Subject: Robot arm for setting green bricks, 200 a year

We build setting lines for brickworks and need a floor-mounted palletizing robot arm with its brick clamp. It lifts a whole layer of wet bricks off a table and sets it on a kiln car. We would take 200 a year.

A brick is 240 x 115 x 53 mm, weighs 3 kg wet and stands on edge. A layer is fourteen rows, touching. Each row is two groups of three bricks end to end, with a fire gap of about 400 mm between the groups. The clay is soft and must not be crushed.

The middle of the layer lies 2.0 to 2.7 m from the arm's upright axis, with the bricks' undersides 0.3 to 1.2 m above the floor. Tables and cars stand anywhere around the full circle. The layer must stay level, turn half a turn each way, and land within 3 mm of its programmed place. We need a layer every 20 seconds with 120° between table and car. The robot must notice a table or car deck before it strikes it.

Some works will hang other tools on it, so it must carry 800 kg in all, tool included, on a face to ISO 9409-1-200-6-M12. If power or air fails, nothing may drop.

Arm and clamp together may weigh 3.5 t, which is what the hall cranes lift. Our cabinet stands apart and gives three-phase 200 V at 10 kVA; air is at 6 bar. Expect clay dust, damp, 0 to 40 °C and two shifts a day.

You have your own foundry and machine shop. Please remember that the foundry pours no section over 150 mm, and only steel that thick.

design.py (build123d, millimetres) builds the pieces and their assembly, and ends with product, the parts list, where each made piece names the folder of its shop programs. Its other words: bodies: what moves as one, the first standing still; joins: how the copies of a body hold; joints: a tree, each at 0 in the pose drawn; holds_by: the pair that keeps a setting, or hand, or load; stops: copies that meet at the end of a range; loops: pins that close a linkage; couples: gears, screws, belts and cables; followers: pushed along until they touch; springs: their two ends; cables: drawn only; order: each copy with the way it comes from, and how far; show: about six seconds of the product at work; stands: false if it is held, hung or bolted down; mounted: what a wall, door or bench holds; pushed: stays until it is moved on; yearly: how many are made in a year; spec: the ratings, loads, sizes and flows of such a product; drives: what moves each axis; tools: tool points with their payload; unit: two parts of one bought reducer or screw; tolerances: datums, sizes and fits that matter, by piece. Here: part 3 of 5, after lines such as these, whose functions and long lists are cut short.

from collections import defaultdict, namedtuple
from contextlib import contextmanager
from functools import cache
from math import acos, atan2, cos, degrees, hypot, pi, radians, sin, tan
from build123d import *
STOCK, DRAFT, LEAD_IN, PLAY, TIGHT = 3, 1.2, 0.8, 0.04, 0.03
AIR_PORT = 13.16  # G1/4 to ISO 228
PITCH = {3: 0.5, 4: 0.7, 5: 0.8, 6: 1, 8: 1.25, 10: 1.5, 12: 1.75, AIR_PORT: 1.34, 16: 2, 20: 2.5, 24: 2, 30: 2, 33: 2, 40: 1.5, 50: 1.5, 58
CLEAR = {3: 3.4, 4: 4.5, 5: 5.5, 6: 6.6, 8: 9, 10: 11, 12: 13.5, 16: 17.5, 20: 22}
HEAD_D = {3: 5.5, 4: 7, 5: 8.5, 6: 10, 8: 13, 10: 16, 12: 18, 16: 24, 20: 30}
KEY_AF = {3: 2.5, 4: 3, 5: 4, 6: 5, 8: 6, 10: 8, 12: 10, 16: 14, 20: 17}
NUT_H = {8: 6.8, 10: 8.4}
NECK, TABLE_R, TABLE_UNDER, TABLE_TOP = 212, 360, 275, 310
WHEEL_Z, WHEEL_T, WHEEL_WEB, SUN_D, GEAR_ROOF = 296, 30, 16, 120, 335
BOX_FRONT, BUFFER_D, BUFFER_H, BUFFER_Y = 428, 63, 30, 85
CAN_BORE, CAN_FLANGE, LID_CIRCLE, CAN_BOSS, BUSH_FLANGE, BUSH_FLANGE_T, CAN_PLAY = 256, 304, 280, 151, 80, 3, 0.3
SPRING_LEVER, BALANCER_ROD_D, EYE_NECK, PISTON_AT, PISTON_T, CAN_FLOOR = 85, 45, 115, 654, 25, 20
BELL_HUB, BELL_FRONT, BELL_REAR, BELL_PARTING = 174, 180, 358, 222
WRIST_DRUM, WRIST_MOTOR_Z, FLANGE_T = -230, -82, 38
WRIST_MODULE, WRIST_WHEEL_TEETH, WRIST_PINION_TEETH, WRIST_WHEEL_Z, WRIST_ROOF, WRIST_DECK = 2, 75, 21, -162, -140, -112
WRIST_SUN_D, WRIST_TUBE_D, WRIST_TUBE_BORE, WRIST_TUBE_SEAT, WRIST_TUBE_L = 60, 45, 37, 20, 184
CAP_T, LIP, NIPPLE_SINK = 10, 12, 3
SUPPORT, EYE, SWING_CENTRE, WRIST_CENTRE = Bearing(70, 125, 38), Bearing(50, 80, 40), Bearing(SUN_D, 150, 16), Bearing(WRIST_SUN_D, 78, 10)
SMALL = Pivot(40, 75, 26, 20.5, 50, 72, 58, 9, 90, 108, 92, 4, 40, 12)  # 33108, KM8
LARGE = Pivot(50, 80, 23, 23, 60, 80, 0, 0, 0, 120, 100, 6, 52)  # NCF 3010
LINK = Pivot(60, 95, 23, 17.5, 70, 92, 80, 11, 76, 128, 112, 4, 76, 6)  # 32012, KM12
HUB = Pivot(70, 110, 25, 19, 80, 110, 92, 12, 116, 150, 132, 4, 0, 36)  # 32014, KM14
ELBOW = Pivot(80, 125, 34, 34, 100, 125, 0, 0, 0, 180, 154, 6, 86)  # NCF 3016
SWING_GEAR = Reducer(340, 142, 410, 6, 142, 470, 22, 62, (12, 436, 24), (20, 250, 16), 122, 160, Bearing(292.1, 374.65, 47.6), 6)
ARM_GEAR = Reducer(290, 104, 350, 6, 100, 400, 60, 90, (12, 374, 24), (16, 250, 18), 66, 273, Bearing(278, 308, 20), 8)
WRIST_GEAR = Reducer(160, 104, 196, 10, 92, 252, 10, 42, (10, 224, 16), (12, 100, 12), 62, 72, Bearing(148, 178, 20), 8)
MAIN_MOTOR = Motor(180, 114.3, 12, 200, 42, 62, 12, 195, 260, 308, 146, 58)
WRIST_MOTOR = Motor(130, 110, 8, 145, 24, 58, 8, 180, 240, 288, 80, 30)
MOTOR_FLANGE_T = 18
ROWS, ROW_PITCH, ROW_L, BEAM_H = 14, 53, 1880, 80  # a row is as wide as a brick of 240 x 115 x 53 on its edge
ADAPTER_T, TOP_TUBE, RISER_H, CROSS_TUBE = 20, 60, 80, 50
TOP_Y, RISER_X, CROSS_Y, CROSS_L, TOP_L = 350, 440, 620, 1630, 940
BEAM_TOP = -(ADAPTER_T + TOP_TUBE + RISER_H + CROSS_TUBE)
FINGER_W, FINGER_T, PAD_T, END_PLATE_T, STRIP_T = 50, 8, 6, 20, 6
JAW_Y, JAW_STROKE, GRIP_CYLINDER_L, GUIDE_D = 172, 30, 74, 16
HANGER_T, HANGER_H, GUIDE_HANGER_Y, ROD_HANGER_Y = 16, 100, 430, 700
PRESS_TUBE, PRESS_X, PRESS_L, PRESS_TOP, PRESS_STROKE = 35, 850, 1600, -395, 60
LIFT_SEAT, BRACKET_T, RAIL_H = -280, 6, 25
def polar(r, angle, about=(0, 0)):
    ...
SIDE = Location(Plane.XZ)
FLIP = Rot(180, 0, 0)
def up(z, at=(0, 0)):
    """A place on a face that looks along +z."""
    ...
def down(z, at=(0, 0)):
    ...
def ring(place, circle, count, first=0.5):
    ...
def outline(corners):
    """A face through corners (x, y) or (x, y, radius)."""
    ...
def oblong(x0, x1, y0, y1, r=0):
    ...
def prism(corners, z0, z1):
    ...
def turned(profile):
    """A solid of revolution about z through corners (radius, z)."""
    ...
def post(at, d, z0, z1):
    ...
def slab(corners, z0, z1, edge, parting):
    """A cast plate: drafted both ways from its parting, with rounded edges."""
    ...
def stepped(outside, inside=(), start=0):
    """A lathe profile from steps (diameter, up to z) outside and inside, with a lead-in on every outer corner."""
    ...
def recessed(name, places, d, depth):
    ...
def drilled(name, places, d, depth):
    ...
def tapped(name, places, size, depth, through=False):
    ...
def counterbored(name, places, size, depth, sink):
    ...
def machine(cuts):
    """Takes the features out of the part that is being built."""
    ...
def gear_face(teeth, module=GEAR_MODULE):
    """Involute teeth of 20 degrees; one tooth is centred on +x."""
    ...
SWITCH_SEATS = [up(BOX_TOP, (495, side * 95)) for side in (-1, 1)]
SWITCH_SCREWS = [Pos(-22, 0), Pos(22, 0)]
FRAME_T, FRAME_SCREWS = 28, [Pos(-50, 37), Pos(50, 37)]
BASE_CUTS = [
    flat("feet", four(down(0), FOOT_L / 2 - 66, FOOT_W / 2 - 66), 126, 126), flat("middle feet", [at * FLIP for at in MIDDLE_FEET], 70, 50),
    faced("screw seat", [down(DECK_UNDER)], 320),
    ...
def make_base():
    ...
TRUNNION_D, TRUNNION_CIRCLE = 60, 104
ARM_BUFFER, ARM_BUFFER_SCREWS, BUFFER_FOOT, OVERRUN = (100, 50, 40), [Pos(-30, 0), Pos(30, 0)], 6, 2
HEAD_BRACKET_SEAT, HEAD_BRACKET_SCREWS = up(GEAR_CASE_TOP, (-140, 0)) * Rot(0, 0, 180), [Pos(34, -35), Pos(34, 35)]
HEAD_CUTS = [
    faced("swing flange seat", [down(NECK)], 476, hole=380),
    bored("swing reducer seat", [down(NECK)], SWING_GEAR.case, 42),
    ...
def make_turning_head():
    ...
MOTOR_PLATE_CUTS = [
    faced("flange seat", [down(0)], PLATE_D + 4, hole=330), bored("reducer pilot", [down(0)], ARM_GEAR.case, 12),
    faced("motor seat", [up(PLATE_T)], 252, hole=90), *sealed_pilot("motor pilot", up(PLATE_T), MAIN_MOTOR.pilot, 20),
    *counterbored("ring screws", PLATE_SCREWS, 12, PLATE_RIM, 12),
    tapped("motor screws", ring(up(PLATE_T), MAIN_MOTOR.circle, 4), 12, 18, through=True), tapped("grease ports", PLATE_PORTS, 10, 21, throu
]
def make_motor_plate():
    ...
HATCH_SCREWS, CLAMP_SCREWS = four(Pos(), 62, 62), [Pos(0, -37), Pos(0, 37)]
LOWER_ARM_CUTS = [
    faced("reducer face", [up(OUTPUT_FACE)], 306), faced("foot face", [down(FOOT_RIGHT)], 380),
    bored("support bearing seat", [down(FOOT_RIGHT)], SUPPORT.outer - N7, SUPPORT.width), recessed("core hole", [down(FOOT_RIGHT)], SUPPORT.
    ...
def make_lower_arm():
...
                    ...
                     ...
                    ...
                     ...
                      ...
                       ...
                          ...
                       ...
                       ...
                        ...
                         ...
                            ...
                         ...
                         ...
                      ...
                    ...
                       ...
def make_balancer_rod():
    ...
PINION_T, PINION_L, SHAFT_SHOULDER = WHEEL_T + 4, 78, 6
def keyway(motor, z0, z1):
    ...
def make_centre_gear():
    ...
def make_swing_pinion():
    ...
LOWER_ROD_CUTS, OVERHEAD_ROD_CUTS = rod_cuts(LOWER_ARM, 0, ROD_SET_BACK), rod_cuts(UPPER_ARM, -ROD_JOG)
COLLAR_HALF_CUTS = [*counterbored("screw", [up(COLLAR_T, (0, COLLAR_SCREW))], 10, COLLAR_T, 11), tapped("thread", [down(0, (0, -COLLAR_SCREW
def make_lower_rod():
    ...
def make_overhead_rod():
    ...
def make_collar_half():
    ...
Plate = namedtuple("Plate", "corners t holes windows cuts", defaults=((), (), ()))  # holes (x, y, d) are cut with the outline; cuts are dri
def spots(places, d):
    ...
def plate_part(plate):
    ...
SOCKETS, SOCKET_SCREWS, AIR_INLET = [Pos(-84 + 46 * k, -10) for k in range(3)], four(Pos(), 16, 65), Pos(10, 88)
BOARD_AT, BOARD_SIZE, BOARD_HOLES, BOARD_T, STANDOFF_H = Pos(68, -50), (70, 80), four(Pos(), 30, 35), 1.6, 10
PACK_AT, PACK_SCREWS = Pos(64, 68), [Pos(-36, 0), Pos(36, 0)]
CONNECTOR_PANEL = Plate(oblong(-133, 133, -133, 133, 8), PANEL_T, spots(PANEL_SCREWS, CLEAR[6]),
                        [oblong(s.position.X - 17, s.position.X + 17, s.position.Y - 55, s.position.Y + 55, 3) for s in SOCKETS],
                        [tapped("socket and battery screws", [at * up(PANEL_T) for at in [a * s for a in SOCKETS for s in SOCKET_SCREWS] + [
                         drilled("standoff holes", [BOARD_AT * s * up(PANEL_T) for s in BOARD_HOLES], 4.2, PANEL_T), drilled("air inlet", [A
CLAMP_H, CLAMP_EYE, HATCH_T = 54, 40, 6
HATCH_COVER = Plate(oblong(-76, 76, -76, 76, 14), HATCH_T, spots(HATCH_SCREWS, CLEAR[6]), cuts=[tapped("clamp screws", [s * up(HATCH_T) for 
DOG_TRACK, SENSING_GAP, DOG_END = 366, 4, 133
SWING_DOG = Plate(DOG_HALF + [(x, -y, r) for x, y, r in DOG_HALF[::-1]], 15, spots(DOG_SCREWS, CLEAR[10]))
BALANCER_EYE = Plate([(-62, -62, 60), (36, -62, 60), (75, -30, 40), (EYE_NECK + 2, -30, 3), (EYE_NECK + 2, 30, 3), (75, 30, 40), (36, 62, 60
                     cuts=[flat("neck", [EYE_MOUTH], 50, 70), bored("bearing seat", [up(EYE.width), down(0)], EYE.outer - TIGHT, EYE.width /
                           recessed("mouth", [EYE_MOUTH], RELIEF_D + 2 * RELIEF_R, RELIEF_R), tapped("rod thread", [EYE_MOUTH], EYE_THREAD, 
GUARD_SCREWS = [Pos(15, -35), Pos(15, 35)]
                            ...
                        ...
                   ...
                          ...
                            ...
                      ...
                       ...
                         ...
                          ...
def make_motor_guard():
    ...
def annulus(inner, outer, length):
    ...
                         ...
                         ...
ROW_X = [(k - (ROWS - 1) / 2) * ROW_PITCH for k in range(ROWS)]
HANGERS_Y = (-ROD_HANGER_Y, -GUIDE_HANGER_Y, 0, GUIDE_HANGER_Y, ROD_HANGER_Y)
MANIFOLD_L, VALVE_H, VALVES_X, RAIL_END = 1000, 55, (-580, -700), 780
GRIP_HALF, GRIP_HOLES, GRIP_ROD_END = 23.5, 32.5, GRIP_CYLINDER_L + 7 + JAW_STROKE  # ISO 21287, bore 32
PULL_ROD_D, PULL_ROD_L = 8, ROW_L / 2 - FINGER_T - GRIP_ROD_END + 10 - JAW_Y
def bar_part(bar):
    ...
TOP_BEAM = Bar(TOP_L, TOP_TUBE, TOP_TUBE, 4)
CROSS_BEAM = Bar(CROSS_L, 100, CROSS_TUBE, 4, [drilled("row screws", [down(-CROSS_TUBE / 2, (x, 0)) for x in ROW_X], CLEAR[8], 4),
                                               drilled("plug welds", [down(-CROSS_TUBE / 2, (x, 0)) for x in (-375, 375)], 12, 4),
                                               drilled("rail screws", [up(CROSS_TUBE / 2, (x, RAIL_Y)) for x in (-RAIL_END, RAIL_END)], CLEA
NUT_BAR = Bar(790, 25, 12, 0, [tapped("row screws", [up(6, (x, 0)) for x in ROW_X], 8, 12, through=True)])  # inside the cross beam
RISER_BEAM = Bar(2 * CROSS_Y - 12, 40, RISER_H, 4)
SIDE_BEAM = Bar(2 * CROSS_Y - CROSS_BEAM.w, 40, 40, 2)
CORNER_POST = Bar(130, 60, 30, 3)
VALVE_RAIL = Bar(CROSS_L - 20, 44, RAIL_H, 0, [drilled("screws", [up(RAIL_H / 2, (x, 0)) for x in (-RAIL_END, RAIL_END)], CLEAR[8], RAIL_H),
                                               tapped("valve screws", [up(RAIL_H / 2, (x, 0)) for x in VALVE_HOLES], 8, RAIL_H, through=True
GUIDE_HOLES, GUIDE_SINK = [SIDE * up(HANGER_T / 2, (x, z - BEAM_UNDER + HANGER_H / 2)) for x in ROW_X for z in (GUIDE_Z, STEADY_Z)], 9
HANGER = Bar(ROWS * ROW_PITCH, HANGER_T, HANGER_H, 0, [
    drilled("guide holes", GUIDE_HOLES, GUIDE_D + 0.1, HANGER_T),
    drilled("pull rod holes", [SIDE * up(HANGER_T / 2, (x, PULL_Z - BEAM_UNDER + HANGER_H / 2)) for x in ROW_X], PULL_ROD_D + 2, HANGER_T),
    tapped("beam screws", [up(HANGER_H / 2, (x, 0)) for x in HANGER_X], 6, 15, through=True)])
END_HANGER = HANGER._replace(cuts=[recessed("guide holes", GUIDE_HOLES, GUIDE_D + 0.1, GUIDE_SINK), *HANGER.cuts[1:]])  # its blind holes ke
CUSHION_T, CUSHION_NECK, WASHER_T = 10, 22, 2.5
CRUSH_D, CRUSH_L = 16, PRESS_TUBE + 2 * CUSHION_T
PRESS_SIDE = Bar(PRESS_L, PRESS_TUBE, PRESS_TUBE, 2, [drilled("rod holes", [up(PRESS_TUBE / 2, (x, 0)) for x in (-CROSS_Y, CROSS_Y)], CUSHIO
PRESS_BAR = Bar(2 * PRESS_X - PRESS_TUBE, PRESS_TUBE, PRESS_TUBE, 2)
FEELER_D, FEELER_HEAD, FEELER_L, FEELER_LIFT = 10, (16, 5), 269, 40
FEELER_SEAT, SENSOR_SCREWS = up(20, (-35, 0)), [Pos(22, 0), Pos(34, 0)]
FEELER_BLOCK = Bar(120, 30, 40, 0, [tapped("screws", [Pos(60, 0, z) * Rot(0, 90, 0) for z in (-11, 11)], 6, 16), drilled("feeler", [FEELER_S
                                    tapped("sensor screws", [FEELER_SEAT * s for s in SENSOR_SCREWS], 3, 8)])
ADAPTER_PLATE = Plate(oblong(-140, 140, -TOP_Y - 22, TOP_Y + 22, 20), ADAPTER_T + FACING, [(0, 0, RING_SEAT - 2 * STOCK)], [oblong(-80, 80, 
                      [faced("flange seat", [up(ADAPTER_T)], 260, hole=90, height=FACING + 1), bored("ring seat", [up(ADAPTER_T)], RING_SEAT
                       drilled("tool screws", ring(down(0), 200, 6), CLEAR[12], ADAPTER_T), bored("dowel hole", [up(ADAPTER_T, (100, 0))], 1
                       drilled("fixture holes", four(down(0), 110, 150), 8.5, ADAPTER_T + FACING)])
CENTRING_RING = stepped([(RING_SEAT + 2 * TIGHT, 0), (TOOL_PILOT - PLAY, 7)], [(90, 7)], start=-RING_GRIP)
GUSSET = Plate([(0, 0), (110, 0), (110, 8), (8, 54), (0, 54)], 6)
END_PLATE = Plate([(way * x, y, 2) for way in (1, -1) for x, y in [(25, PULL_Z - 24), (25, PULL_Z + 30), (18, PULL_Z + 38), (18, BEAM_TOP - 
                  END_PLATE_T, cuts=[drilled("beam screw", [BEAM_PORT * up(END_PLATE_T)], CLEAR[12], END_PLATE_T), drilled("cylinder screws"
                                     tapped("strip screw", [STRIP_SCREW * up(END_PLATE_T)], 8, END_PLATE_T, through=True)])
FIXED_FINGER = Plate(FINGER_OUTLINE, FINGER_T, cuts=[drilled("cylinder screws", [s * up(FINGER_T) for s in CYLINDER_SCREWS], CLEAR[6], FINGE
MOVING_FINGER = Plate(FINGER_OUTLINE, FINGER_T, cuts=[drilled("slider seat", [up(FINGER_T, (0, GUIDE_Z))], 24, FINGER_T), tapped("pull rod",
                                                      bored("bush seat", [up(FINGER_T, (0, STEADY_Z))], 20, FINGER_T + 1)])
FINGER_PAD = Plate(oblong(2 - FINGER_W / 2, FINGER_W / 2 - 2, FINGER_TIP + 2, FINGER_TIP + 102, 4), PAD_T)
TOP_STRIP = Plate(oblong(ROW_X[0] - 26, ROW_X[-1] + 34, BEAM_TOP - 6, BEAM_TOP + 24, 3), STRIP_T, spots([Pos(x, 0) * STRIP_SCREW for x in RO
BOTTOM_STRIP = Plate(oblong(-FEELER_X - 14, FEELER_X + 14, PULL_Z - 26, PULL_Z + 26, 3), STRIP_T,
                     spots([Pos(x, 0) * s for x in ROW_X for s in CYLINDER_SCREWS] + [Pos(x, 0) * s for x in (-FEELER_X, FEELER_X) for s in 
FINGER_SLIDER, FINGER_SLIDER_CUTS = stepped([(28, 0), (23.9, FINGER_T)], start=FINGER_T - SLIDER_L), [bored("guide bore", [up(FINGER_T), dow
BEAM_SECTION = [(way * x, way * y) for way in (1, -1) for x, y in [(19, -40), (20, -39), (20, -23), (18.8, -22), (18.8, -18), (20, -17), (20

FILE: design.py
BEAM_VOIDS = [[(x, way * y) for x, y in [(-16.5, 2.5), (-9, 2.5), (-7.5, 6.5), (-3.5, 9), (3.5, 9), (7.5, 6.5), (9, 2.5), (16.5, 2.5), (16.5, 34), (14.5, 36), (-14.5, 36), (-16.5, 34)]] for way in (1, -1)]
BEAM_VOIDS += [[polar(5, 45 * k) for k in range(8)]]
# Each screw clamps one wall of the beam, and goes in through a larger hole in the other
BEAM_WALL, FRAME_SPOTS, HANGER_SPOTS = 4, [(-CROSS_Y, 0), (CROSS_Y, 0)], [(y, 0) for y in HANGERS_Y]
ROW_BEAM_CUTS = [drilled("frame screws", [up(BEAM_H / 2, at) for at in FRAME_SPOTS], CLEAR[8], BEAM_WALL), drilled("frame key holes", [down(-BEAM_H / 2, at) for at in FRAME_SPOTS], 14.5, 52),
                 drilled("hanger screws", [down(-BEAM_H / 2, at) for at in HANGER_SPOTS], CLEAR[6], BEAM_WALL), drilled("hanger key holes", [up(BEAM_H / 2, at) for at in HANGER_SPOTS], 11.5, 52),
                 tapped("end screws", [Rot(0, way * 90, 0) * up(ROW_L / 2) for way in (-1, 1)], 12, 30)]
BRACKET_W, BRACKET_REACH, BRACKET_H, LIFT_THREAD = 60, 66, BEAM_TOP + CROSS_TUBE - LIFT_SEAT, 24
LIFT_BRACKET_CUTS = [drilled("cylinder nose", [up(0, (PRESS_X - CROSS_L / 2, 0))], LIFT_THREAD + 1, BRACKET_T)]
# On the wrist's deck the robot's air and bus end, and the clamp's own leads plug in
COUPLING_T, COUPLING_W, COUPLING_REACH, COUPLING_H = 3, 32, 48, 130
AIR_COUPLING, BUS_COUPLING = (Pos(COUPLING_T, 0, z) * Rot(0, 90, 0) for z in (84, 114))
COUPLING_BRACKET_CUTS = [drilled("screws", COUPLING_SCREWS, CLEAR[6], COUPLING_T), drilled("air", [AIR_COUPLING], 20.5, COUPLING_T), drilled("bus", [BUS_COUPLING], 12.5, COUPLING_T)]
# The head's cable frame stands on a bracket in front of the cable tube
HEAD_BRACKET_T, HEAD_BRACKET_W, HEAD_BRACKET_REACH, HEAD_BRACKET_H = 6, 124, 48, 114
HEAD_CLAMP_SEAT = up(138) * Location(Plane.YZ) * FLIP
HARNESS_BRACKET_CUTS = [drilled("screws", HEAD_BRACKET_SCREWS, CLEAR[6], HEAD_BRACKET_T), tapped("frame screws", [HEAD_CLAMP_SEAT * s for s in FRAME_SCREWS], 6, HEAD_BRACKET_T, through=True)]


def make_top_beam(): return bar_part(TOP_BEAM)

def make_riser_beam(): return bar_part(RISER_BEAM)
def make_cross_beam(): return bar_part(CROSS_BEAM)
def make_nut_bar(): return bar_part(NUT_BAR)
def make_side_beam(): return bar_part(SIDE_BEAM)
def make_corner_post(): return bar_part(CORNER_POST)
def make_valve_rail(): return bar_part(VALVE_RAIL)
def make_hanger(): return bar_part(HANGER)
def make_end_hanger(): return bar_part(END_HANGER)
def make_press_side(): return bar_part(PRESS_SIDE)
def make_press_bar(): return bar_part(PRESS_BAR)
def make_feeler_block(): return bar_part(FEELER_BLOCK)
def make_adapter_plate(): return plate_part(ADAPTER_PLATE)
def make_centring_ring(): return lathe_part(CENTRING_RING)
def make_gusset(): return plate_part(GUSSET)
def make_end_plate(): return plate_part(END_PLATE)
def make_fixed_finger(): return plate_part(FIXED_FINGER)
def make_moving_finger(): return plate_part(MOVING_FINGER)
def make_finger_pad(): return plate_part(FINGER_PAD)
def make_top_strip(): return plate_part(TOP_STRIP)
def make_bottom_strip(): return plate_part(BOTTOM_STRIP)
def make_finger_slider(): return lathe_part(FINGER_SLIDER, FINGER_SLIDER_CUTS)
def make_crush_sleeve(): return annulus(CLEAR[10], CRUSH_D, CRUSH_L)


GUIDE_L, GUIDE_BORE = 2 * (ROD_HANGER_Y + GUIDE_SINK) - HANGER_T - 1, 12


def make_guide_rod(): return annulus(GUIDE_BORE, GUIDE_D, GUIDE_L)
def make_pull_rod(): return lathe_part(stepped([(PULL_ROD_D, PULL_ROD_L)]))
def make_feeler_rod(): return lathe_part([(0, 0), (FEELER_HEAD[0] / 2, 0), (FEELER_HEAD[0] / 2, FEELER_HEAD[1]), (FEELER_D / 2, FEELER_HEAD[1]), (FEELER_D / 2, FEELER_L), (0, FEELER_L)])


def make_row_beam():
    with BuildPart() as p:
        with BuildSketch(Plane.YZ):
            add(outline(BEAM_SECTION))
            add([outline(void) for void in BEAM_VOIDS], mode=Mode.SUBTRACT)
        extrude(amount=ROW_L / 2, both=True)
        machine(ROW_BEAM_CUTS)
    return p.part


def angle_bracket(t, width, reach, height, cuts):
    with BuildPart() as p:
        extrude(SIDE * outline([(0, height), (0, -t, 2.5 * t), (reach, -t), (reach, 0), (t, 0, 1.5 * t), (t, height)]), width / 2, both=True)
        machine(cuts)
    return p.part


def make_lift_bracket(): return angle_bracket(BRACKET_T, BRACKET_W, BRACKET_REACH, BRACKET_H, LIFT_BRACKET_CUTS)
def make_coupling_bracket(): return angle_bracket(COUPLING_T, COUPLING_W, COUPLING_REACH, COUPLING_H, COUPLING_BRACKET_CUTS)
def make_harness_bracket(): return angle_bracket(HEAD_BRACKET_T, HEAD_BRACKET_W, HEAD_BRACKET_REACH, HEAD_BRACKET_H, HARNESS_BRACKET_CUTS)


# ================================================================ bought drives
# Planet gears, crankshafts and lobed discs are one solid with each reducer's carrier
PILOT_PLAY, KEY_PLAY, SWING_SCREW_SINK = 0.08, 0.12, 8


def bearing_tracks(gear):
    """Sections of the two main bearings between case and carrier."""
    d, outer, width = gear.main
    return [oblong(d / 2, outer / 2, z, z + width) for z in (gear.case_from + gear.inset, gear.case_to - gear.inset - width)]


def case_seal(gear):
    return gear.case - 4.8, gear.flange_to + 5  # the O-ring's bore and height


def drain_cuts(gear):
    """Old grease leaves an upright reducer through its flange, below the lobed discs."""
    port = [up((gear.flange_from + gear.flange_to) / 2) * SIDE * up(gear.flange / 2)]
    if gear is SWING_GEAR:  # the way leads up behind the lower cup
        r, top = (gear.main.outer + gear.case) / 4, gear.length / 2
        return [tapped("drain", port, 10, 12), drilled("drain way", port, 6, gear.flange / 2 - r + 4), drilled("drain riser", [up(top + 4, (0, -r))], 7, top + 8 - port[0].position.Z),
                drilled("drain mouth", [up(top) * SIDE * up(r)], 6, r - gear.carrier / 2 + 1)]
    return [] if gear is ARM_GEAR else [tapped("drain", port, 10, 12), drilled("drain way", port, 6, (gear.flange - gear.carrier) / 2)]


def reducer_case(gear):
    size, circle, count = gear.case_screws
    bore, z = case_seal(gear)
    with BuildPart() as p:
        add([turned(oblong(gear.carrier / 2, (gear.case - PILOT_PLAY) / 2, gear.case_from, gear.case_to)), turned(oblong(gear.case / 2 - 5, gear.flange / 2, gear.flange_from, gear.flange_to))])
        add([turned(track) for track in bearing_tracks(gear) + [oblong(bore / 2, gear.case / 2, z - 2, z + 2)]], mode=Mode.SUBTRACT)
        machine(counterbored("case screws", ring(down(gear.flange_from), circle, count), size, gear.flange_to - gear.flange_from, SWING_SCREW_SINK)[:2 if gear is SWING_GEAR else 1] + drain_cuts(gear))
    return p.part


def carrier_cuts(gear):
    size, circle, count = gear.out_screws
    return counterbored("output screws", ring(up(gear.length), circle, count), size, gear.length, 17) if gear is ARM_GEAR else [tapped("output screws", ring(down(0), circle, count), size, 30)]


def reducer_carrier(gear):
    r, hole, groove = gear.carrier / 2, gear.hole / 2, gear.face_ring / 2 - 0.5
    with BuildPart() as p:
        add(turned(oblong(hole, r - PILOT_PLAY / 2, 0, gear.length)))
        if gear is ARM_GEAR:  # pilot and crankshaft housing
            add([turned(oblong(hole, 40 - 0.02, -6, 0)), turned(oblong(hole, 108, gear.length, gear.length + 24))])
        add([turned([(x - 0.05, z + way * 0.05) for (x, z, _), way in zip(track, (-1, -1, 1, 1))]) for track in bearing_tracks(gear)] + [turned(oblong(groove, groove + 4, 0, 2.4))], mode=Mode.SUBTRACT)
        machine(carrier_cuts(gear) + [recessed("room for the sun's flange", [up(gear.length)], 182, 15)] * (gear is SWING_GEAR))
    return p.part


def input_gear(motor, hub, length, screw_l, teeth, module):
    """z = 0 bears on the motor shaft's shoulder; a draw screw goes 12 into the shaft's end."""
    shaft_end = SHAFT_SHOULDER - motor.shaft_l
    with BuildPart() as p:
        extrude(up(-length) * gear_face(teeth, module), 22)
        add(turned(oblong(0, hub / 2, 22 - length, 0)))
        add([turned(oblong(0, motor.shaft / 2, shaft_end - 1, 0)), keyway(motor, shaft_end - 1, 0)], mode=Mode.SUBTRACT)
        machine(counterbored("draw screw", [down(-length)], 8, length, length + shaft_end + 12 - screw_l))
    return p.part


def make_wrist_sun():
    """z = 0 is the wheel's underside; the sleeve's lower end drives the planet gears."""
    top = WRIST_ROOF + 12 - WRIST_WHEEL_Z
    with BuildPart() as p:
        extrude(gear_face(WRIST_WHEEL_TEETH, WRIST_MODULE), 18)
        add(turned(stepped([(WRIST_SUN_D, 1), (66, top - 10), (WRIST_SUN_D + TIGHT / 2, top)], start=-60)))
        add(post((0, 0), WRIST_TUBE_D + 4, -60, top), mode=Mode.SUBTRACT)
    return p.part


SUN_CUTS = [tapped("gear screws", ring(up(0), 150, 8), 8, 16, through=True)]


def make_swing_sun():
    return lathe_part([(52, -96), (SUN_D / 2, -96), (SUN_D / 2, -16), (88, -16), (88, 0), (SUN_D / 2 + 0.007, 0), (SUN_D / 2 + 0.007, 56), (SUN_D / 2 - 1, 57), (52, 57)], SUN_CUTS)


def terminal_box(motor):
    return max(28, motor.socket / 2 + 7)  # half its side


def motor_sockets(motor):
    """Power and encoder sockets, z pointing out."""
    return [Pos(0, 0, z) * SIDE * up(y) for y, z in ((motor.square / 2 + 14, motor.stator - 7 - terminal_box(motor)), (motor.encoder / 2 + 4, motor.end - 24))]


def socket_stub(place, d):
    return place * turned([(0, -16), (d / 2 + 4, -16), (d / 2 + 4, 0), (d / 2, 0), (d / 2, 10), (0, 10)])


def motor_stator(motor):
    half, box, nook = motor.square / 2, terminal_box(motor), motor.circle / 8 ** 0.5 - HEAD_D[motor.screw] / 2 - 3
    corner = [(half - 2, nook - 10, 6), (nook + 8, nook, 3), (nook, nook + 8, 3), (nook - 10, half - 2, 6)]
    section = [(*polar(hypot(x, y), degrees(atan2(y, x)) + 90 * k), r) for k in range(4) for x, y, r in corner]
    with BuildPart() as p:
        add([prism(oblong(-half, half, -half, half, 14), 0, MOTOR_FLANGE_T), prism(section, MOTOR_FLANGE_T, motor.stator), turned(oblong(0, motor.pilot / 2 - 0.02, -5.5, 0)),
             prism(oblong(-box, box, -half - 10, 0, 5), motor.stator - 8 - 2 * box, motor.stator - 6), socket_stub(motor_sockets(motor)[0], motor.socket)])
        add([turned(oblong(0, motor.shaft / 2 + 5.03, -6, motor.stator)), turned(oblong(0, motor.square * 0.32 + 0.5, 24, motor.stator - 16))], mode=Mode.SUBTRACT)
        machine([drilled("screws", ring(up(MOTOR_FLANGE_T), motor.circle, 4), CLEAR[motor.screw], MOTOR_FLANGE_T)])
    return p.part


def rotor_cuts(motor):
    return [tapped("draw screw", [down(-motor.shaft_l)], 8, 22)]


def motor_rotor(motor):
    steps = [(motor.shaft - 0.02, -SHAFT_SHOULDER), (motor.shaft + 10, 24.1), (motor.square * 0.64, motor.stator - 16.1), (motor.shaft + 10, motor.stator - 1), (25, motor.brake - 1), (12, motor.end - 20)]
    with BuildPart() as p:
        add(turned(stepped(steps, start=-motor.shaft_l)))
        add(prism(oblong(0, motor.shaft / 2 + 3, (KEY_PLAY - motor.key) / 2, (motor.key - KEY_PLAY) / 2), 4 - motor.shaft_l, -12))
        machine(rotor_cuts(motor))
    return p.part


def motor_brake(motor):
    r = motor.square / 2 - 6
    ribs = [point for z in range(motor.stator + 8, motor.brake - 14, 10) for point in ((r, z), (r - 3, z + 1), (r - 3, z + 4), (r, z + 5))]
    return lathe_part([(12.55, motor.stator), (r, motor.stator), *ribs, (r, motor.brake, 6), (12.55, motor.brake)])


ENCODER_CUTS = [tapped("guard screws", [s * up(MAIN_MOTOR.end) for s in GUARD_SCREWS], 6, 14)]


def motor_encoder(motor):
    with BuildPart() as p:
        add([turned([(6.05, motor.brake), (motor.encoder / 2, motor.brake), (motor.encoder / 2, motor.end, 6), (0, motor.end), (0, motor.end - 18), (6.05, motor.end - 18)]),
             socket_stub(motor_sockets(motor)[1], 20)])
        machine(ENCODER_CUTS if motor is MAIN_MOTOR else ())
    return p.part


# ================================================================ other bought parts
PLUG_L, ANGLE_OUTLET = 40, Pos(0, 70, 40) * Rot(-90, 0, 0)


def plug(d):
    return lathe_part([(d / 2, 0), (d / 2 + 4, 0), (d / 2 + 4, 16), (d / 2, 20), (max(d / 2 - 3, 5), PLUG_L), (0, PLUG_L), (0, 11), (d / 2, 11)])


def angled_plug(d):
    return block_unit([turned([(d / 2, 0), (d / 2 + 4, 0), (d / 2 + 4, 16), (d / 2 - 4, 19), (d / 2 - 4, 64, 12), (0, 64), (0, 11), (d / 2, 11)]),
                       ANGLE_OUTLET * turned([(0, -70), (19, -70), (19, -18), (15, -16), (15, 0, 3), (0, 0)])])


def cap_screw(size, length):
    with BuildPart() as p:
        r, head = size / 2, HEAD_D[size] / 2
        revolve(SIDE * outline([(0, -length), (r - 0.6, -length), (r, 0.6 - length), (r, 0), (head, 0), (head, 0.9 * size), (head - 0.1 * size, size), (0, size)]), Axis.Z)
        with BuildSketch(Plane.XY.offset(size)):
            RegularPolygon(KEY_AF[size] / 2, 6, major_radius=False)
        extrude(amount=-0.55 * size, mode=Mode.SUBTRACT)
    return p.part


def set_screw(size, length, dog=0):
    tip = [(dog / 2, -length), (dog / 2, size / 2 - length), (size / 2, size / 2 - length)] if dog else [(size / 2 - 0.6, -length), (size / 2, 0.6 - length)]
    with BuildPart() as p:
        add(turned([(0, -length), *tip, (size / 2, 0), (0, 0)]))
        with BuildSketch():
            RegularPolygon(size / 4, 6, major_radius=False)
        extrude(amount=-size / 2, mode=Mode.SUBTRACT)
    return p.part


def hexagon(flats, height, bore=0, stud=()):
    with BuildPart() as p:
        with BuildSketch():
            RegularPolygon(flats / 2, 6, major_radius=False)
        extrude(amount=height)
        if stud:
            add([turned(oblong(0, d / 2, z0, z1)) for d, z0, z1 in stud])
        if bore:
            Hole(bore / 2)
    return p.part


def race(d, outer, width, cup, inner):
    """One ring of a rolling bearing; a tapered one's cone stands out at z = 0, and lifts out of its cup that way. Balls or rollers are a plain band on the inner ring"""
    split_r, band, gap = (d + outer) / 4 - 1, (outer - d) / 8, 0 if inner else 0.04
    start, low, high = 0 if inner else width - cup, width - cup + 3 - gap, width - 3 + gap
    track = [(split_r + gap, start), (split_r + gap, low), (split_r + band + gap, low), (split_r + band + gap, high), (split_r + gap, high), (split_r + gap, width)]
    if cup < width and not inner:
        track[:3] = [(split_r + band + gap, start)]
    edge = 1.5 if width > 16 else 0.5
    return lathe_part(track + ([(d / 2 + edge, width), (d / 2, width - edge), (d / 2, edge), (d / 2 + edge, 0)] if inner else [(outer / 2, width), (outer / 2, start)]))


def lip_seal(d, outer, width):
    return lathe_part([(d / 2, 0), (outer / 2, 0), (outer / 2, width), (outer / 2 - 1.5, width), (outer / 2 - 1.5, 2), (d / 2 + 2, 2), (d / 2 + 2, width - 1), (d / 2, width - 1)])


def locknut(kit):
    with BuildPart() as p:
        add(turned([(kit.d / 2, 0), (kit.sleeve / 2, 0), (kit.nut / 2, 2), (kit.nut / 2, kit.nut_t), (kit.d / 2, kit.nut_t)]))
        with PolarLocations(kit.nut / 2, 4):
            Box(5, 6, 3 * kit.nut_t, mode=Mode.SUBTRACT)
    return p.part


def o_ring(bore, thick):
    with BuildPart() as p:
        Torus((bore + thick) / 2, thick / 2)
    return p.part


def block_unit(solids, cuts=()):
    with BuildPart() as p:
        add(solids)
        machine(cuts)
    return p.part


def make_base_socket():
    return block_unit([prism(oblong(-22, 22, -71, 71, 4), 0, 5), prism(oblong(-21, 21, -58, 58, 4), 5, 28), prism(oblong(-16, 16, -54, 54, 3), -22, 0)],
                      [drilled("screws", [s * up(5) for s in SOCKET_SCREWS], CLEAR[4], 5), *HOOD_CUTS])


HOOD_SCREWS = [Pos(0, -50), Pos(0, 50)]
HOOD_CUTS = [tapped("hood screws", [s * up(28) for s in HOOD_SCREWS], 6, 16)]


def make_base_plug():
    return block_unit([prism(oblong(-21, 21, -58, 58, 4), 0, 18), prism(oblong(-20, 20, -42, 42, 8), 18, 68), post((0, 0), 36, 68, 90)], [drilled("screws", [s * up(18) for s in HOOD_SCREWS], CLEAR[6], 18)])


def make_battery_pack():
    return block_unit([prism(oblong(-42, 42, -10, 10, 3), 0, 6), prism(oblong(-28, 28, -17, 17, 4), 0, 20)], [drilled("screws", [s * up(6) for s in PACK_SCREWS], CLEAR[4], 6)])


def make_harness_clamp():
    # Its two halves and their rubber insert are one block
    with BuildPart() as p:
        add(prism(oblong(-14, 14, -45, 45, 4), 0, CLAMP_H))
        extrude(Location(Plane.YZ) * outline(oblong(-28, 28, CLAMP_EYE - 6.5, CLAMP_EYE + 6.5, 6)), 15, both=True, mode=Mode.SUBTRACT)
        machine([drilled("screws", [s * up(CLAMP_H) for s in CLAMP_SCREWS], CLEAR[6], CLAMP_H)])
    return p.part


def make_tunnel_clamp():
    # Frame, snap-on bar and slit rubber inserts are one block
    return plate_part(Plate(oblong(-80, 80, -20, 45, 4), FRAME_T, spots(FRAME_SCREWS, CLEAR[6]), [oblong(-68, 68, -10.5, 10.5, 6)]))


def make_arm_buffer():
    length, width, height = ARM_BUFFER
    return block_unit([slab(oblong(-length / 2, length / 2, -width / 2, width / 2, 5), 0, height, 3, 0)], counterbored("screws", [s * up(height) for s in ARM_BUFFER_SCREWS], 8, height, height - BUFFER_FOOT))


def make_feeler_sensor():
    return block_unit([prism(oblong(FEELER_HEAD[0] / 2 + 1.5, 42, -5, 5, 1), 0, 6)], [drilled("screws", [s * up(6) for s in SENSOR_SCREWS], CLEAR[3], 6)])


def make_zone_switch():
    """Its arm reaches over the turntable, and the sensing face at the arm's end looks down on the dog."""
    x, y, z = SWITCH_SEATS[0].position
    tip, face = (DOG_TRACK ** 2 - y ** 2) ** 0.5 - x, TABLE_TOP + SWING_DOG.t + SENSING_GAP - z
    return block_unit([prism(oblong(-34, 34, -26, 26, 5), 0, 58), prism(oblong(tip - 9, -30, -9, 9, 8), face + 2, face + 20), post((tip, 0), 16, face, face + 2)],
                      counterbored("screws", [s * up(58) for s in SWITCH_SCREWS], 6, 58, 40))


STATIONS = [x * 1.3 for x in ROW_X]
MANIFOLD_PORTS, SUPPLY_PORTS = [(x + way * 13, 0) for x in STATIONS for way in (-1, 1)], [(0, 0), (1.3 * ROW_PITCH, 0)]
SUPPLY_CUTS = [tapped("supply ports", [up(VALVE_H, at) for at in SUPPLY_PORTS], AIR_PORT, 11)]
BUS_SOCKETS = [Pos(x, 18, 28) * Rot(-90, 0, 0) for x in (-120, 235)]
SENSOR_INPUTS = [Pos(x, -24, 30) * SIDE for x in (*STATIONS, -465, 465)]


def make_valve_manifold():
    ends = [up(VALVE_H, (way * (MANIFOLD_L / 2 - 15), 0)) for way in (-1, 1)]
    return block_unit([prism(oblong(-MANIFOLD_L / 2, MANIFOLD_L / 2, -16, 16, 3), 0, VALVE_H), *[post(at, 14, VALVE_H, VALVE_H + 14) for at in MANIFOLD_PORTS],
                       *[socket_stub(at, 12) for at in BUS_SOCKETS], *[at * post((0, 0), 9, -10, 0) for at in SENSOR_INPUTS]], [drilled("screws", ends, CLEAR[8], VALVE_H), *SUPPLY_CUTS])


def make_air_valve():
    return block_unit([prism(oblong(-52, 52, -20, 20, 4), 0, VALVE_H), prism(oblong(-22, 22, -16, 16, 4), VALVE_H, VALVE_H + 36)], [drilled("screws", [up(VALVE_H, (x, 0)) for x in (-35, 35)], CLEAR[8], VALVE_H)])


# G1/8 swivel elbows in the middle of the top face, turned toward the gap between two row beams
GRIP_PORTS = [Pos(0, GRIP_HALF + 12, z) * Rot(0, 35, 0) for z in (GRIP_CYLINDER_L - 9, 9)]
GRIP_CYLINDER_CUTS = [tapped("screws", [down(0, (-way * GRIP_HOLES / 2, way * GRIP_HOLES / 2)) for way in (-1, 1)], 6, 18)]
GRIP_PISTON_CUTS = [tapped("pull rod", [up(GRIP_ROD_END)], PULL_ROD_D, 12)]


def make_grip_cylinder():
    with BuildPart() as p:
        add(prism(oblong(-GRIP_HALF, GRIP_HALF, -GRIP_HALF, GRIP_HALF, 4), 0, GRIP_CYLINDER_L))
        add([port * leg for port in GRIP_PORTS for leg in (SIDE * post((0, 0), 15, -8, 13), post((0, 0), 13, 0, 20))])
        add([post((0, 0), 32, 14, 26 + JAW_STROKE), post((0, 0), 12.06, 20, GRIP_CYLINDER_L)], mode=Mode.SUBTRACT)
        machine(GRIP_CYLINDER_CUTS)
    return p.part


def make_grip_piston():
    return block_unit([post((0, 0), 31.94, 14 + JAW_STROKE, 26 + JAW_STROKE), post((0, 0), 12, 26 + JAW_STROKE, GRIP_ROD_END)], GRIP_PISTON_CUTS)


LIFT_L, SLEEVE_TOP = 135, PRESS_TOP - LIFT_SEAT + (CRUSH_L - PRESS_TUBE) / 2
LIFT_ROD_THREAD = (SLEEVE_TOP - CRUSH_L - 14, SLEEVE_TOP + 17)


def make_lift_cylinder():
    return lathe_part([(LIFT_THREAD / 2, -16), (LIFT_THREAD / 2, 0), (19, 0), (19, LIFT_L, 4), (0, LIFT_L), (0, 112), (16, 112), (16, 100 - PRESS_STROKE), (6.03, 100 - PRESS_STROKE), (6.03, -16)])


def make_lift_piston():
    return block_unit([post((0, 0), 31.94, 100, 112), post((0, 0), 12, LIFT_ROD_THREAD[1], 100), post((0, 0), 10, *LIFT_ROD_THREAD)])


# ================================================================ parts list
WHITE, IRON, ALLOY, STEEL = "#e6e9e2 paint", "ductile iron", "aluminium A356", "mild steel S235"
SHAFT, C45, S355, EXTRUDED = "alloy steel 42CrMo4", "steel C45", "structural steel S355", "aluminium 6063-T6"
PIECES, SHAPES = {}, {}


def thread(d, start, end, male=False, pitch=None):
    return {"male": male, "d": d, "pitch": pitch or PITCH[d], "from": list(start.position), "to": list(end.position)}


def threads_of(cuts):
    return [thread(c.d, place, place * up(-c.depth)) for c in cuts if c.kind == "tap" for place in c.places]


def male(d, z0, z1):
    return [thread(d, up(z0), up(z1), True)]


def made(make, material, finish, cuts=(), threads=()):
    folder = make.__name__[len("make_"):]
    name = folder.replace("_", " ").capitalize()
    SHAPES[name], PIECES[name] = make, {"folder": folder, "material": material, "finish": finish, "threads": threads_of(cuts) + list(threads)}


def bought(name, sold_as, make, *sizes, **more):
    SHAPES[name], PIECES[name] = lambda: make(*sizes), {"bought": sold_as, **more}
    return name


for make, cuts in ((make_base, BASE_CUTS), (make_turning_head, HEAD_CUTS), (make_motor_plate, MOTOR_PLATE_CUTS), (make_lower_arm, LOWER_ARM_CUTS), (make_crank, CRANK_CUTS),
                   (make_drive_link, DRIVE_LINK_CUTS), (make_elbow_casing, ELBOW_CASING_CUTS), (make_upper_arm, UPPER_ARM_CUTS), (make_balancer_can, BALANCER_CAN_CUTS), (make_balancer_lid, ())):
    made(make, IRON, WHITE, cuts)
made(make_counterweight, "cast steel", WHITE, COUNTERWEIGHT_CUTS)
for make, cuts in ((make_bell_crank, BELL_CRANK_CUTS), (make_wrist_housing, WRIST_HOUSING_CUTS), (make_lower_rod, LOWER_ROD_CUTS), (make_overhead_rod, OVERHEAD_ROD_CUTS)):
    made(make, ALLOY, WHITE, cuts)

for make, ends in ((make_crank_pin, nut_thread(LINK)), (make_elbow_shaft, nut_thread(HUB, BELL_HUB)), (make_balancer_rod, BALANCER_THREAD)):
    made(make, SHAFT, "steel", threads=male(*ends))
made(make_rod_pin, SHAFT, WHITE, ROD_PIN_CUTS, male(*nut_thread(SMALL)))
made(make_balancer_pin, SHAFT, "steel", BALANCER_PIN_CUTS)
for make in (make_tail_pin, make_wrist_pin, make_crank_journal, make_small_sleeve, make_large_sleeve, make_elbow_sleeve, make_striker, make_stop_post, make_wrist_tube):
    made(make, SHAFT, "steel")
for make, cuts in ((make_rod_cap, cap_cuts(SMALL)), (make_link_cap, cap_cuts(LINK)), (make_hub_cap, cap_cuts(HUB)), (make_fork_cap, cap_cuts(LARGE)), (make_elbow_cap, cap_cuts(ELBOW)),
                   (make_elbow_ring, ()), (make_trunnion_pin, TRUNNION_PIN_CUTS)):
    made(make, C45, WHITE, cuts)
for make in (make_cable_tube, make_balancer_piston, make_end_washer, make_centre_sleeve, make_cup_spacer, make_centring_ring):
    made(make, C45, "blackened steel")
made(make_tool_flange, C45, WHITE, TOOL_FLANGE_CUTS)
made(make_centre_gear, SHAFT, "steel")
made(make_swing_pinion, SHAFT, "steel")
made(make_collar_half, STEEL, WHITE, COLLAR_HALF_CUTS)
for make, finish, cuts in ((make_balancer_eye, "blackened steel", BALANCER_EYE.cuts), (make_swing_stop, "#5c2e28 paint", ()), (make_adapter_plate, "#566070 paint", ()),
                           (make_fixed_finger, "#968b80 paint", ()), (make_moving_finger, "#968b80 paint", MOVING_FINGER.cuts)):
    made(make, S355, finish, cuts)
made(make_outer_spring, "spring steel", "black paint")
made(make_inner_spring, "spring steel", "black paint")
made(make_battery_board, "FR4", "green")
for make, finish, cuts in ((make_connector_panel, "#45464b paint", CONNECTOR_PANEL.cuts), (make_hatch_cover, WHITE, HATCH_COVER.cuts), (make_swing_dog, WHITE, ()), (make_plinth, "#34363e paint", ()),
                           (make_motor_guard, "#97827a paint", ()), (make_top_beam, "#566070 paint", ()), (make_riser_beam, "#34363e paint", ()),
                           (make_cross_beam, "#34363e paint", ()), (make_side_beam, "#cdbfae paint", ()), (make_corner_post, "#6b463c paint", ()), (make_gusset, "#8d94a0 paint", ()),
                           (make_lift_bracket, "#6b463c paint", ()), (make_press_side, "#c9bdb2 paint", ()), (make_press_bar, "#8d919c paint", ()),
                           (make_nut_bar, "#34363e paint", NUT_BAR.cuts), (make_crush_sleeve, "zinc steel", ()), (make_coupling_bracket, WHITE, ())):
    made(make, STEEL, finish, cuts)
for make, cuts in ((make_end_plate, END_PLATE.cuts), (make_top_strip, ()), (make_bottom_strip, ()), (make_valve_rail, VALVE_RAIL.cuts), (make_feeler_block, FEELER_BLOCK.cuts)):
    made(make, "aluminium 6061-T6", "aluminium", cuts)
for make in (make_hanger, make_end_hanger):
    made(make, "aluminium 6061-T6", "#8a735f paint", HANGER.cuts)
made(make_row_beam, EXTRUDED, "#cfc6b6 paint", ROW_BEAM_CUTS)
made(make_harness_plate, STEEL, "zinc steel")
made(make_harness_bracket, STEEL, "zinc steel", HARNESS_BRACKET_CUTS)
made(make_harness_grommet, "rubber NBR", "black rubber")
made(make_finger_pad, "rubber NR", "black rubber")
made(make_finger_slider, "phosphor bronze", "bronze")
made(make_guide_rod, "hardened shaft steel", "steel")
PULL_THREAD = 30
made(make_pull_rod, STEEL, "zinc steel", threads=male(PULL_ROD_D, 0, PULL_THREAD) + male(PULL_ROD_D, PULL_ROD_L, PULL_ROD_L - PULL_THREAD))
made(make_feeler_rod, STEEL, "#c98d6b paint")
made(make_link_spacer, C45, "blackened steel")

for name, gear, sold_as, kg in (("Swing", SWING_GEAR, "hollow cycloidal reducer 470 x 142, ratio 37.34, 6400 N m at 6 rpm, 12250 at starts and stops, tapered roller main bearings 60000 N m", (42, 66, 12)),
                                ("Arm", ARM_GEAR, "cycloidal reducer RV-700N class, ratio 275, 9200 N m at 6 rpm, 17500 at starts and stops, main bearings 15000 N m", (26, 53, 2.2)),
                                ("Wrist", WRIST_GEAR, "hollow cycloidal reducer RV-120C class, ratio 36.75, 1176 N m, 2940 at starts and stops, main bearings 3920 N m", (8, 11, 1))):
    bought(name + " reducer case", sold_as, reducer_case, gear, finish=WHITE, material="steel", grams=kg[0] * 1000, threads=threads_of(drain_cuts(gear)))
    bought(name + " reducer carrier", sold_as, reducer_carrier, gear, finish="steel", material="steel", grams=kg[1] * 1000, threads=threads_of(carrier_cuts(gear)))
    bought(name + " reducer bearing", sold_as, annulus, *gear.main, finish="chrome", material="steel", grams=kg[2] * 1000)
bought("Swing reducer sun gear", PIECES["Swing reducer case"]["bought"], make_swing_sun, finish="steel", material="steel", grams=4900, threads=threads_of(SUN_CUTS))
bought("Wrist reducer centre gear", PIECES["Wrist reducer case"]["bought"], make_wrist_sun, finish="steel", material="steel", grams=2900)
DRAW_SCREW = {"Arm": 80, "Wrist": 30}
bought("Arm reducer input gear", PIECES["Arm reducer case"]["bought"], input_gear, MAIN_MOTOR, ARM_GEAR.hole - 2, 136, DRAW_SCREW["Arm"], 14, 2.5, finish="steel", material="steel", grams=2300)
bought("Wrist reducer input gear", PIECES["Wrist reducer case"]["bought"], input_gear, WRIST_MOTOR, 42, WRIST_MOTOR_Z - SHAFT_SHOULDER - WRIST_WHEEL_Z + 2, DRAW_SCREW["Wrist"], WRIST_PINION_TEETH, WRIST_MODULE,
       finish="steel", material="steel", grams=600)
for name, motor, sold_as, kg in (("Main", MAIN_MOTOR, "AC servo motor 200 V 7.5 kW, 48 N m to 1500 rpm, 119 at peak, 3000 rpm at most, with shaft seal, absolute encoder and 24 V brake 72 N m", (19, 10, 5, 1)),
                                 ("Wrist", WRIST_MOTOR, "AC servo motor 200 V 1.8 kW, 11.5 N m to 1500 rpm, 28.7 at peak, 3000 rpm at most, with shaft seal, absolute encoder and 24 V brake 20 N m", (7, 3.5, 2, 0.5))):
    power, signal = motor_sockets(motor)
    bought(name + " motor stator", sold_as, motor_stator, motor, finish="#26262a paint", material="steel", grams=kg[0] * 1000, threads=[thread(motor.socket, power * up(10), power, True)])
    bought(name + " motor rotor", sold_as, motor_rotor, motor, finish="steel", material="steel", grams=kg[1] * 1000, threads=threads_of(rotor_cuts(motor)))
    bought(name + " motor brake", sold_as, motor_brake, motor, finish="#18181b paint", material="steel", grams=kg[2] * 1000)
    bought(name + " motor encoder", sold_as, motor_encoder, motor, finish="#18181b paint", material="aluminium", grams=kg[3] * 1000,
           threads=[thread(20, signal * up(10), signal, True, 1)] + threads_of(ENCODER_CUTS if motor is MAIN_MOTOR else ()))
bought("Power plug", "keyed circular plug, 6 pole, 60 A, for motor and brake", plug, 30, finish="nickel", material="zinc", grams=140, threads=[thread(30, up(0), up(11))])
bought("Main power plug", "keyed circular plug, M58, angled, 150 A, for motor and brake", angled_plug, MAIN_MOTOR.socket, finish="#26262a paint", material="aluminium", grams=620, threads=[thread(MAIN_MOTOR.socket, up(0), up(11))])
bought("Bus plug", "keyed circular plug M12, 5 pole, for fieldbus and 24 V", plug, 12, finish="black plastic", material="PA6", grams=25, threads=[thread(12, up(0), up(11), pitch=1)])
bought("Bus terminator", "fieldbus terminating plug M12", plug, 12, finish="black plastic", material="PA6", grams=20, threads=PIECES["Bus plug"]["threads"])
bought("Bus socket", "bulkhead feed-through M12, 5 pole", hexagon, 17, 4, 0, [(12, -18, 14)], finish="nickel", material="brass", grams=30, threads=[thread(12, up(z0), up(z1), True, 1) for z0, z1 in ((-18, 0), (14, 4))])
bought("Bus socket nut", "bulkhead nut M12x1", hexagon, 17, 4, 12, finish="nickel", material="brass", threads=[thread(12, up(0), up(4), pitch=1)])
bought("Encoder plug", "keyed circular plug, 10 pole", plug, 20, finish="nickel", material="zinc", grams=60, threads=[thread(20, up(0), up(11), pitch=1)])
for name, insert in (("Base", "64 signal contacts"), ("Base power", "6 contacts of 100 A and 6 of 16 A")):
    bought(name + " socket", f"heavy-duty connector, size 24B, {insert}, bulkhead socket with strain relief", make_base_socket, finish="#55565a paint", material="aluminium", grams=380, threads=threads_of(HOOD_CUTS))
    bought(name + " plug", f"heavy-duty connector, size 24B, {insert}, keyed plug with screw-locked hood and cable gland", make_base_plug, finish="#3a3a3e paint", material="aluminium", grams=450)
bought("Battery pack", "lithium encoder backup pack 3.6 V 8 Ah, primary cells with protection, lead and plug", make_battery_pack, finish="black plastic", material="ABS", grams=90)
bought("Zone switch", "inductive zone switch 24 V, side-sensing, range 8 mm, normally closed", make_zone_switch, finish=WHITE, material="aluminium", grams=350)
bought("Air inlet", "bulkhead push-in fitting 12 mm, M20", hexagon, 24, 8, 0, [(20, -16, 0), (19, 8, 20)], finish="nickel", material="brass", grams=60, threads=[thread(20, up(-16), up(0), True, 1)])
bought("Air inlet nut", "bulkhead nut M20x1", hexagon, 24, 5, 20, finish="nickel", material="brass", threads=[thread(20, up(0), up(5), pitch=1)])
bought("Grease plug", "sealed grease plug M10", hexagon, 14, 6, 0, [(10, -10, 0)], finish="zinc steel", material="steel", threads=male(10, -10, 0))
bought("Drain plug", "sealed flush drain plug M10", set_screw, 10, 10, finish="blackened steel", material="steel", threads=male(10, -10, 0))
bought("Grease nipple", "grease nipple DIN 71412 A, M6", hexagon, 7, 3, 0, [(6, -5.5, 0), (4.5, 3, 6), (6.5, 6, 10)], finish="zinc steel", material="steel", threads=male(6, -5.5, 0))
bought("Flush nipple", "flush grease nipple DIN 3405 A, M6", hexagon, 7, 3, 0, [(6, -6, 0)], finish="zinc steel", material="steel", threads=male(6, -6, 0))
bought("End cover", f"rubber-covered end cover seal {EYE.d} x 7", lathe_part, stepped([(EYE.d, 7)]), finish="black rubber", material="rubber NBR")
bought("Hole cap", "soft push-in cap for the counterbore of an M20 screw", lathe_part, stepped([(HEAD_D[20] + 2.6, 5)]), finish="#e6e9e2 plastic", material="TPE")
bought("Edge grommet", f"rubber edge grommet for a {WRIST_TUBE_BORE} bore", lathe_part, stepped([(WRIST_TUBE_BORE, 0), (WRIST_TUBE_D - 1, 3)], [(30, 3)], -8), finish="black rubber", material="rubber NBR")
bought("Cushion", f"rubber stem cushion 30 x {CRUSH_D} x {CUSHION_T}, 50 Shore A", lathe_part, stepped([(CUSHION_NECK, 0), (30, CUSHION_T)], [(CRUSH_D, CUSHION_T)], -2), finish="black rubber", material="rubber NR")
bought("Cushion washer", f"large washer ISO 7093, 10.5 x 30 x {WASHER_T}", annulus, 10.5, 30, WASHER_T, finish="zinc steel", material="steel")
bought("Steady bush", "flanged polymer plain bearing bush 16 x 20 x 10", lathe_part, stepped([(26, 0), (20 + TIGHT, FINGER_T)], [(GUIDE_D + 0.2, FINGER_T)], -2), finish="#3a3a3e plastic", material="acetal (POM)")
COLLAR_LOCK = SIDE * up(10, (0, 5))
bought("Feeler collar", f"shaft collar DIN 705 A, {FEELER_D} x 20 x 10", block_unit, [turned(oblong(FEELER_D / 2, 10, 0, 10))], [tapped("set screw", [COLLAR_LOCK], 5, 6, through=True)],
       finish="blackened steel", material="steel", threads=[thread(5, COLLAR_LOCK, COLLAR_LOCK * up(-5))])
bought("Collar screw with thread lock", "ISO4026 M5x6", set_screw, 5, 6)
bought("Feeler sensor", "flat inductive proximity sensor 24 V, range 3 mm", make_feeler_sensor, finish="black plastic", material="ABS", grams=10)
bought("Stop buffer", f"urethane buffer {BUFFER_D} x {BUFFER_H} with M10 stud", block_unit, [post((0, 0), BUFFER_D, 0, BUFFER_H), post((0, 0), 10, -15, 0)],
       finish="black plastic", material="polyurethane", grams=160, threads=male(10, -15, 0))
bought("Arm buffer", "urethane block buffer %d x %d x %d, 95 Shore A, bonded on a steel foot" % ARM_BUFFER, make_arm_buffer, finish="#e2ddc8 plastic", material="polyurethane", grams=420)
bought("Harness clamp", "split cable clamp with rubber insert, opening 56 x 13", make_harness_clamp, finish="black plastic", material="PA6", grams=110)
bought("Tunnel clamp", "split cable entry frame with snap-on bar and slit rubber inserts, opening 136 x 21", make_tunnel_clamp, finish="black plastic", material="PA6", grams=220)
bought("Spacer", "steel spacer 6.4 x 12 x 16", annulus, 6.4, 12, 16, finish="zinc steel", material="steel")
bought("Standoff", "STANDOFF M3x10", annulus, 3, 4.2, STANDOFF_H)
bought("Nut M8", "ISO4032 M8", hexagon, 13, NUT_H[8], 8)
bought("Nut M10", "ISO4032 M10", hexagon, 16, NUT_H[10], 10)
bought("Weld nut", "DIN 929 weld nut M8", hexagon, 14, 6.5, 8, finish="steel", material="mild steel", threads=[thread(8, up(0), up(6.5))])
bought("Nose nut", "cylinder mounting nut M24x2 with thread lock", hexagon, 32, 8, LIFT_THREAD, finish="zinc steel", material="steel", threads=[thread(LIFT_THREAD, up(0), up(8))])
bought("Set screw with thread lock", "ISO4026 M8x12", set_screw, 8, 12)
bought("Earth lug", "toothed earthing ring terminal M6, 10 mm2", block_unit, [post((0, 0), 14, 0, 2), prism(oblong(-4, 4, -14, 0), 0, 2), prism(oblong(-4, 4, -24, -12), 0, 8)],
       [drilled("screw", [up(2)], 6.4, 2)], finish="nickel", material="copper")
bought("Dowel", "ISO2338 12x30", lathe_part, stepped([(12.012, 30)]))  # m6
BUSH_CLOSES = 0.04  # pressing a bush in takes this much off its bore
bought("Trunnion bush", f"self-lubricating bronze plain bearing bush {TRUNNION_D} x 70 x 25, with a flange {BUSH_FLANGE} x {BUSH_FLANGE_T}", lathe_part,
       stepped([(70 + 3 * TIGHT, 0), (BUSH_FLANGE, BUSH_FLANGE_T)], [(TRUNNION_D + 0.03, BUSH_FLANGE_T)], BUSH_FLANGE_T - 25), finish="bronze", material="bronze")
bought("Lid bush", f"self-lubricating bronze plain bearing bush {BALANCER_ROD_D} x 55, cut to 60", annulus, BALANCER_ROD_D + 0.03 + BUSH_CLOSES, 55.05, 60, finish="bronze", material="bronze")
bought("Valve manifold", "valve manifold with fieldbus node, 14 stations 5/2 with pilot check valves, 20 sensor inputs, 2 valve outputs, 24 V", make_valve_manifold, finish="#77757a paint", material="aluminium", grams=3600,
       threads=threads_of(SUPPLY_CUTS) + [thread(12, socket * up(10), socket, True, 1) for socket in BUS_SOCKETS])
for name, sold_as, collet in (("Supply fitting", "push-in fitting G1/4 for 12 mm tube, with sealing ring", [(16, 5, 14)]), ("Blanking plug", "blanking plug G1/4 with sealing ring", [])):
    bought(name, sold_as, hexagon, 17, 5, 0, [(AIR_PORT, -8, 0), *collet], finish="nickel", material="brass", threads=male(AIR_PORT, -8, 0))
bought("Air valve", "solenoid valve 5/2, G1/4, 24 V 2 W, with pilot check valves, exhaust throttles and pressure switch", make_air_valve, finish="#2c2c31 paint", material="aluminium", grams=520)
GRIP_UNIT, LIFT_UNIT = "pneumatic cylinder, compact, ISO 21287, bore 32, stroke 30, 6 bar, with position sensor", "pneumatic cylinder, round, bore 32, stroke 60, 6 bar, with extended rod and position sensor"
bought("Grip cylinder", GRIP_UNIT, make_grip_cylinder, finish="aluminium", material="aluminium", grams=240, threads=threads_of(GRIP_CYLINDER_CUTS))
bought("Grip piston", GRIP_UNIT, make_grip_piston, finish="chrome", material="steel", grams=110, threads=threads_of(GRIP_PISTON_CUTS))
bought("Lift cylinder", LIFT_UNIT, make_lift_cylinder, finish="aluminium", material="aluminium", grams=330, threads=male(LIFT_THREAD, -16, 0))
bought("Lift piston", LIFT_UNIT, make_lift_piston, finish="chrome", material="steel", grams=380, threads=male(10, *LIFT_ROD_THREAD))


def screw(size, length, sealed=False):
    short = size >= 6 and length <= min(4 * size + 1, 30)  # these stretch too little to stay tight by themselves
    return bought(f"Screw M{size}x{length}" + " with thread lock" * short + " with thread sealant" * sealed, f"ISO4762 M{size}x{length}", cap_screw, size, length, finish="zinc steel")


def seal(d, outer):
    width = {50: 7, 80: 10, 100: 12}.get(d, 8)
    return bought(f"Lip seal {d}x{outer}", f"rotary shaft seal {d} x {outer} x {width} with dust lip", lip_seal, d, outer, width, finish="black rubber", material="rubber NBR")


def cord(bore, thick=3):
    return bought(f"O-ring {bore:.0f}", f"ORING {bore:g}x{thick}", o_ring, bore, thick, material="rubber NBR")


def bearing(number, kind, d, outer, width, cup=0):
    return [bought(f"Bearing {number} {part} ring", f"{kind} {number}, {d} x {outer} x {width}", race, d, outer, width, cup or width, part == "inner", finish="steel", material="steel") for part in ("outer", "inner")]


RINGS = {kit: bearing(number, "tapered roller bearing", *kit[:4]) for kit, number in ((SMALL, 33108), (LINK, 32012), (HUB, 32014))}
RINGS.update({kit: bearing(number, "full-complement cylindrical roller bearing", *kit[:3]) for kit, number in ((LARGE, "NCF3010"), (ELBOW, "NCF3016"))})
SPACERS = {SMALL: "Cup spacer", LINK: "Link spacer"}
CAPS = {SMALL: "Rod cap", LARGE: "Fork cap", LINK: "Link cap", HUB: "Hub cap", ELBOW: "Elbow cap"}

# ================================================================ assembly, in the order of work
PLACES, BODIES, JOINS, STEPS = defaultdict(list), defaultdict(list, base=[]), [], [[]]


def way_of(place, local=(0, 0, 1)):
    return [round(v, 6) + 0.0 for v in (place * Pos(*local)).position - place.position]


def copy_of(piece, body, place):
    PLACES[piece].append(place)
    BODIES[body].append(f"{piece}-{len(PLACES[piece])}")
    return BODIES[body][-1]


def step(copies, way, travel):
    STEPS[-1].append({"put": copies, "from": list(way), "travel": travel})


def fit(piece, body, places, travel=100, way=None, join=None, to=None):
    """Puts copies in, each from its own +z unless a way is given; way = -1 is its -z."""
    several = isinstance(places, list)
    copies, by_way = [], defaultdict(list)
    for place in places if several else [places]:
        copies.append(copy_of(piece, body, place))
        by_way[tuple(way_of(place, (0, 0, way or 1)) if way in (None, -1) else way)].append(copies[-1])
    for direction, together in by_way.items():
        step(together, direction, travel)
    if join:
        JOINS.extend([copy, mate, join] for copy, mate in zip(copies, to if isinstance(to, list) else [to] * len(copies)))
    return copies if several else copies[0]


def step_by(copies, *moves):
    """Brings copies in round a corner; the moves (frame, x, y, z) lead from their place outward."""
    STEPS[-1].append({"put": copies, "path": [way_of(frame, move) for frame, *move in moves]})


def screws(size, length, body, places, sunk_by=6):
    return fit(screw(size, length), body, list(places), length + sunk_by + 2)


def fit_unit(parts, place, travel=100, way=1):
    """The parts (piece, body) or (piece, body, shift) of one bought unit go in together."""
    copies = [copy_of(piece, body, place * shift[0] if shift else place) for piece, body, *shift in parts]
    step(copies, way_of(place, (0, 0, way)), travel)
    return copies


@contextmanager
def aside(name):
    """A group that is built on the bench; a later step brings it in."""
    STEPS.append([])
    yield
    done = STEPS.pop()
    STEPS[-1].append({"group": name, "steps": done})


def fit_bearing(rings, housing, outer_body, inner_body, place, travel=60, way=1):
    outer, inner = fit_unit(list(zip(rings, (outer_body, inner_body))), place, travel, way)
    JOINS.append([outer, housing, "press"])
    return inner


def pack_boss(kit, seat, housing, body, pin_body):
    """Bearings, spacer and lip seal of an overhung pivot; behind a spacer the second cone waits for the pin."""
    inner = [fit_bearing(RINGS[kit], housing, body, pin_body, seat * up(LIP), 85, -1 if kit is HUB else 1)]
    if kit in SPACERS:
        fit(SPACERS[kit], body, seat * up(LIP + kit.width), 60)
        fit(RINGS[kit][0], body, seat * down(nut_face(kit)), 60, -1, "press", housing)
    else:
        inner.append(fit_bearing(RINGS[kit], housing, body, pin_body, seat * down(nut_face(kit)), way=-1))
    fit(seal(kit.sleeve, kit.seal), body, seat * up(1), 15, -1, "press", housing)
    return inner


def fit_cap(kit, face, body, piece=None):
    """A bearing cap with its grease nipple, or a ring in its stead."""
    lid = fit(piece or CAPS[kit], body, face * down(CAP_T), 140 if piece else 100, -1)
    screws(6, 16, body, ring(face * up(CAP_T - 6), kit.circle, kit.screws))
    if piece:
        fit(seal(HUB.sleeve, HUB.seal), body, face * down(CAP_T - 1), 140, -1, "press", lid)
    else:
        fit("Flush nipple" if kit is LINK else "Grease nipple", body, face * down(CAP_T) * nipple_seat(kit), 10)


def close_boss(kit, seat, body, pin_body, pin, inner):
    """Locknut and cap of an overhung pivot, after the cone that has waited for the pin."""
    if kit in SPACERS:
        inner = [*inner, fit(RINGS[kit][1], pin_body, seat * down(nut_face(kit)), 60, -1)]
    JOINS.extend([ring_copy, pin, "press"] for ring_copy in inner)
    nut = bought(f"Locknut M{kit.d}", f"self-locking bearing locknut M{kit.d}x{PITCH[kit.d]}", locknut, kit, finish="steel", material="steel", threads=[thread(kit.d, up(0), up(kit.nut_t))])
    fit(nut, pin_body, seat * up(nut_face(kit)), 120)
    fit_cap(kit, seat * up(kit.boss), body)


def pin_rod(seat, body, rod_body, rod, inner):
    """The pin is pressed into the first cone, which a tube backs from the cap's side; the second cone follows."""
    pin = fit("Rod pin", rod_body, seat, 135, -1, "press", rod)
    close_boss(SMALL, seat, body, rod_body, pin, inner)
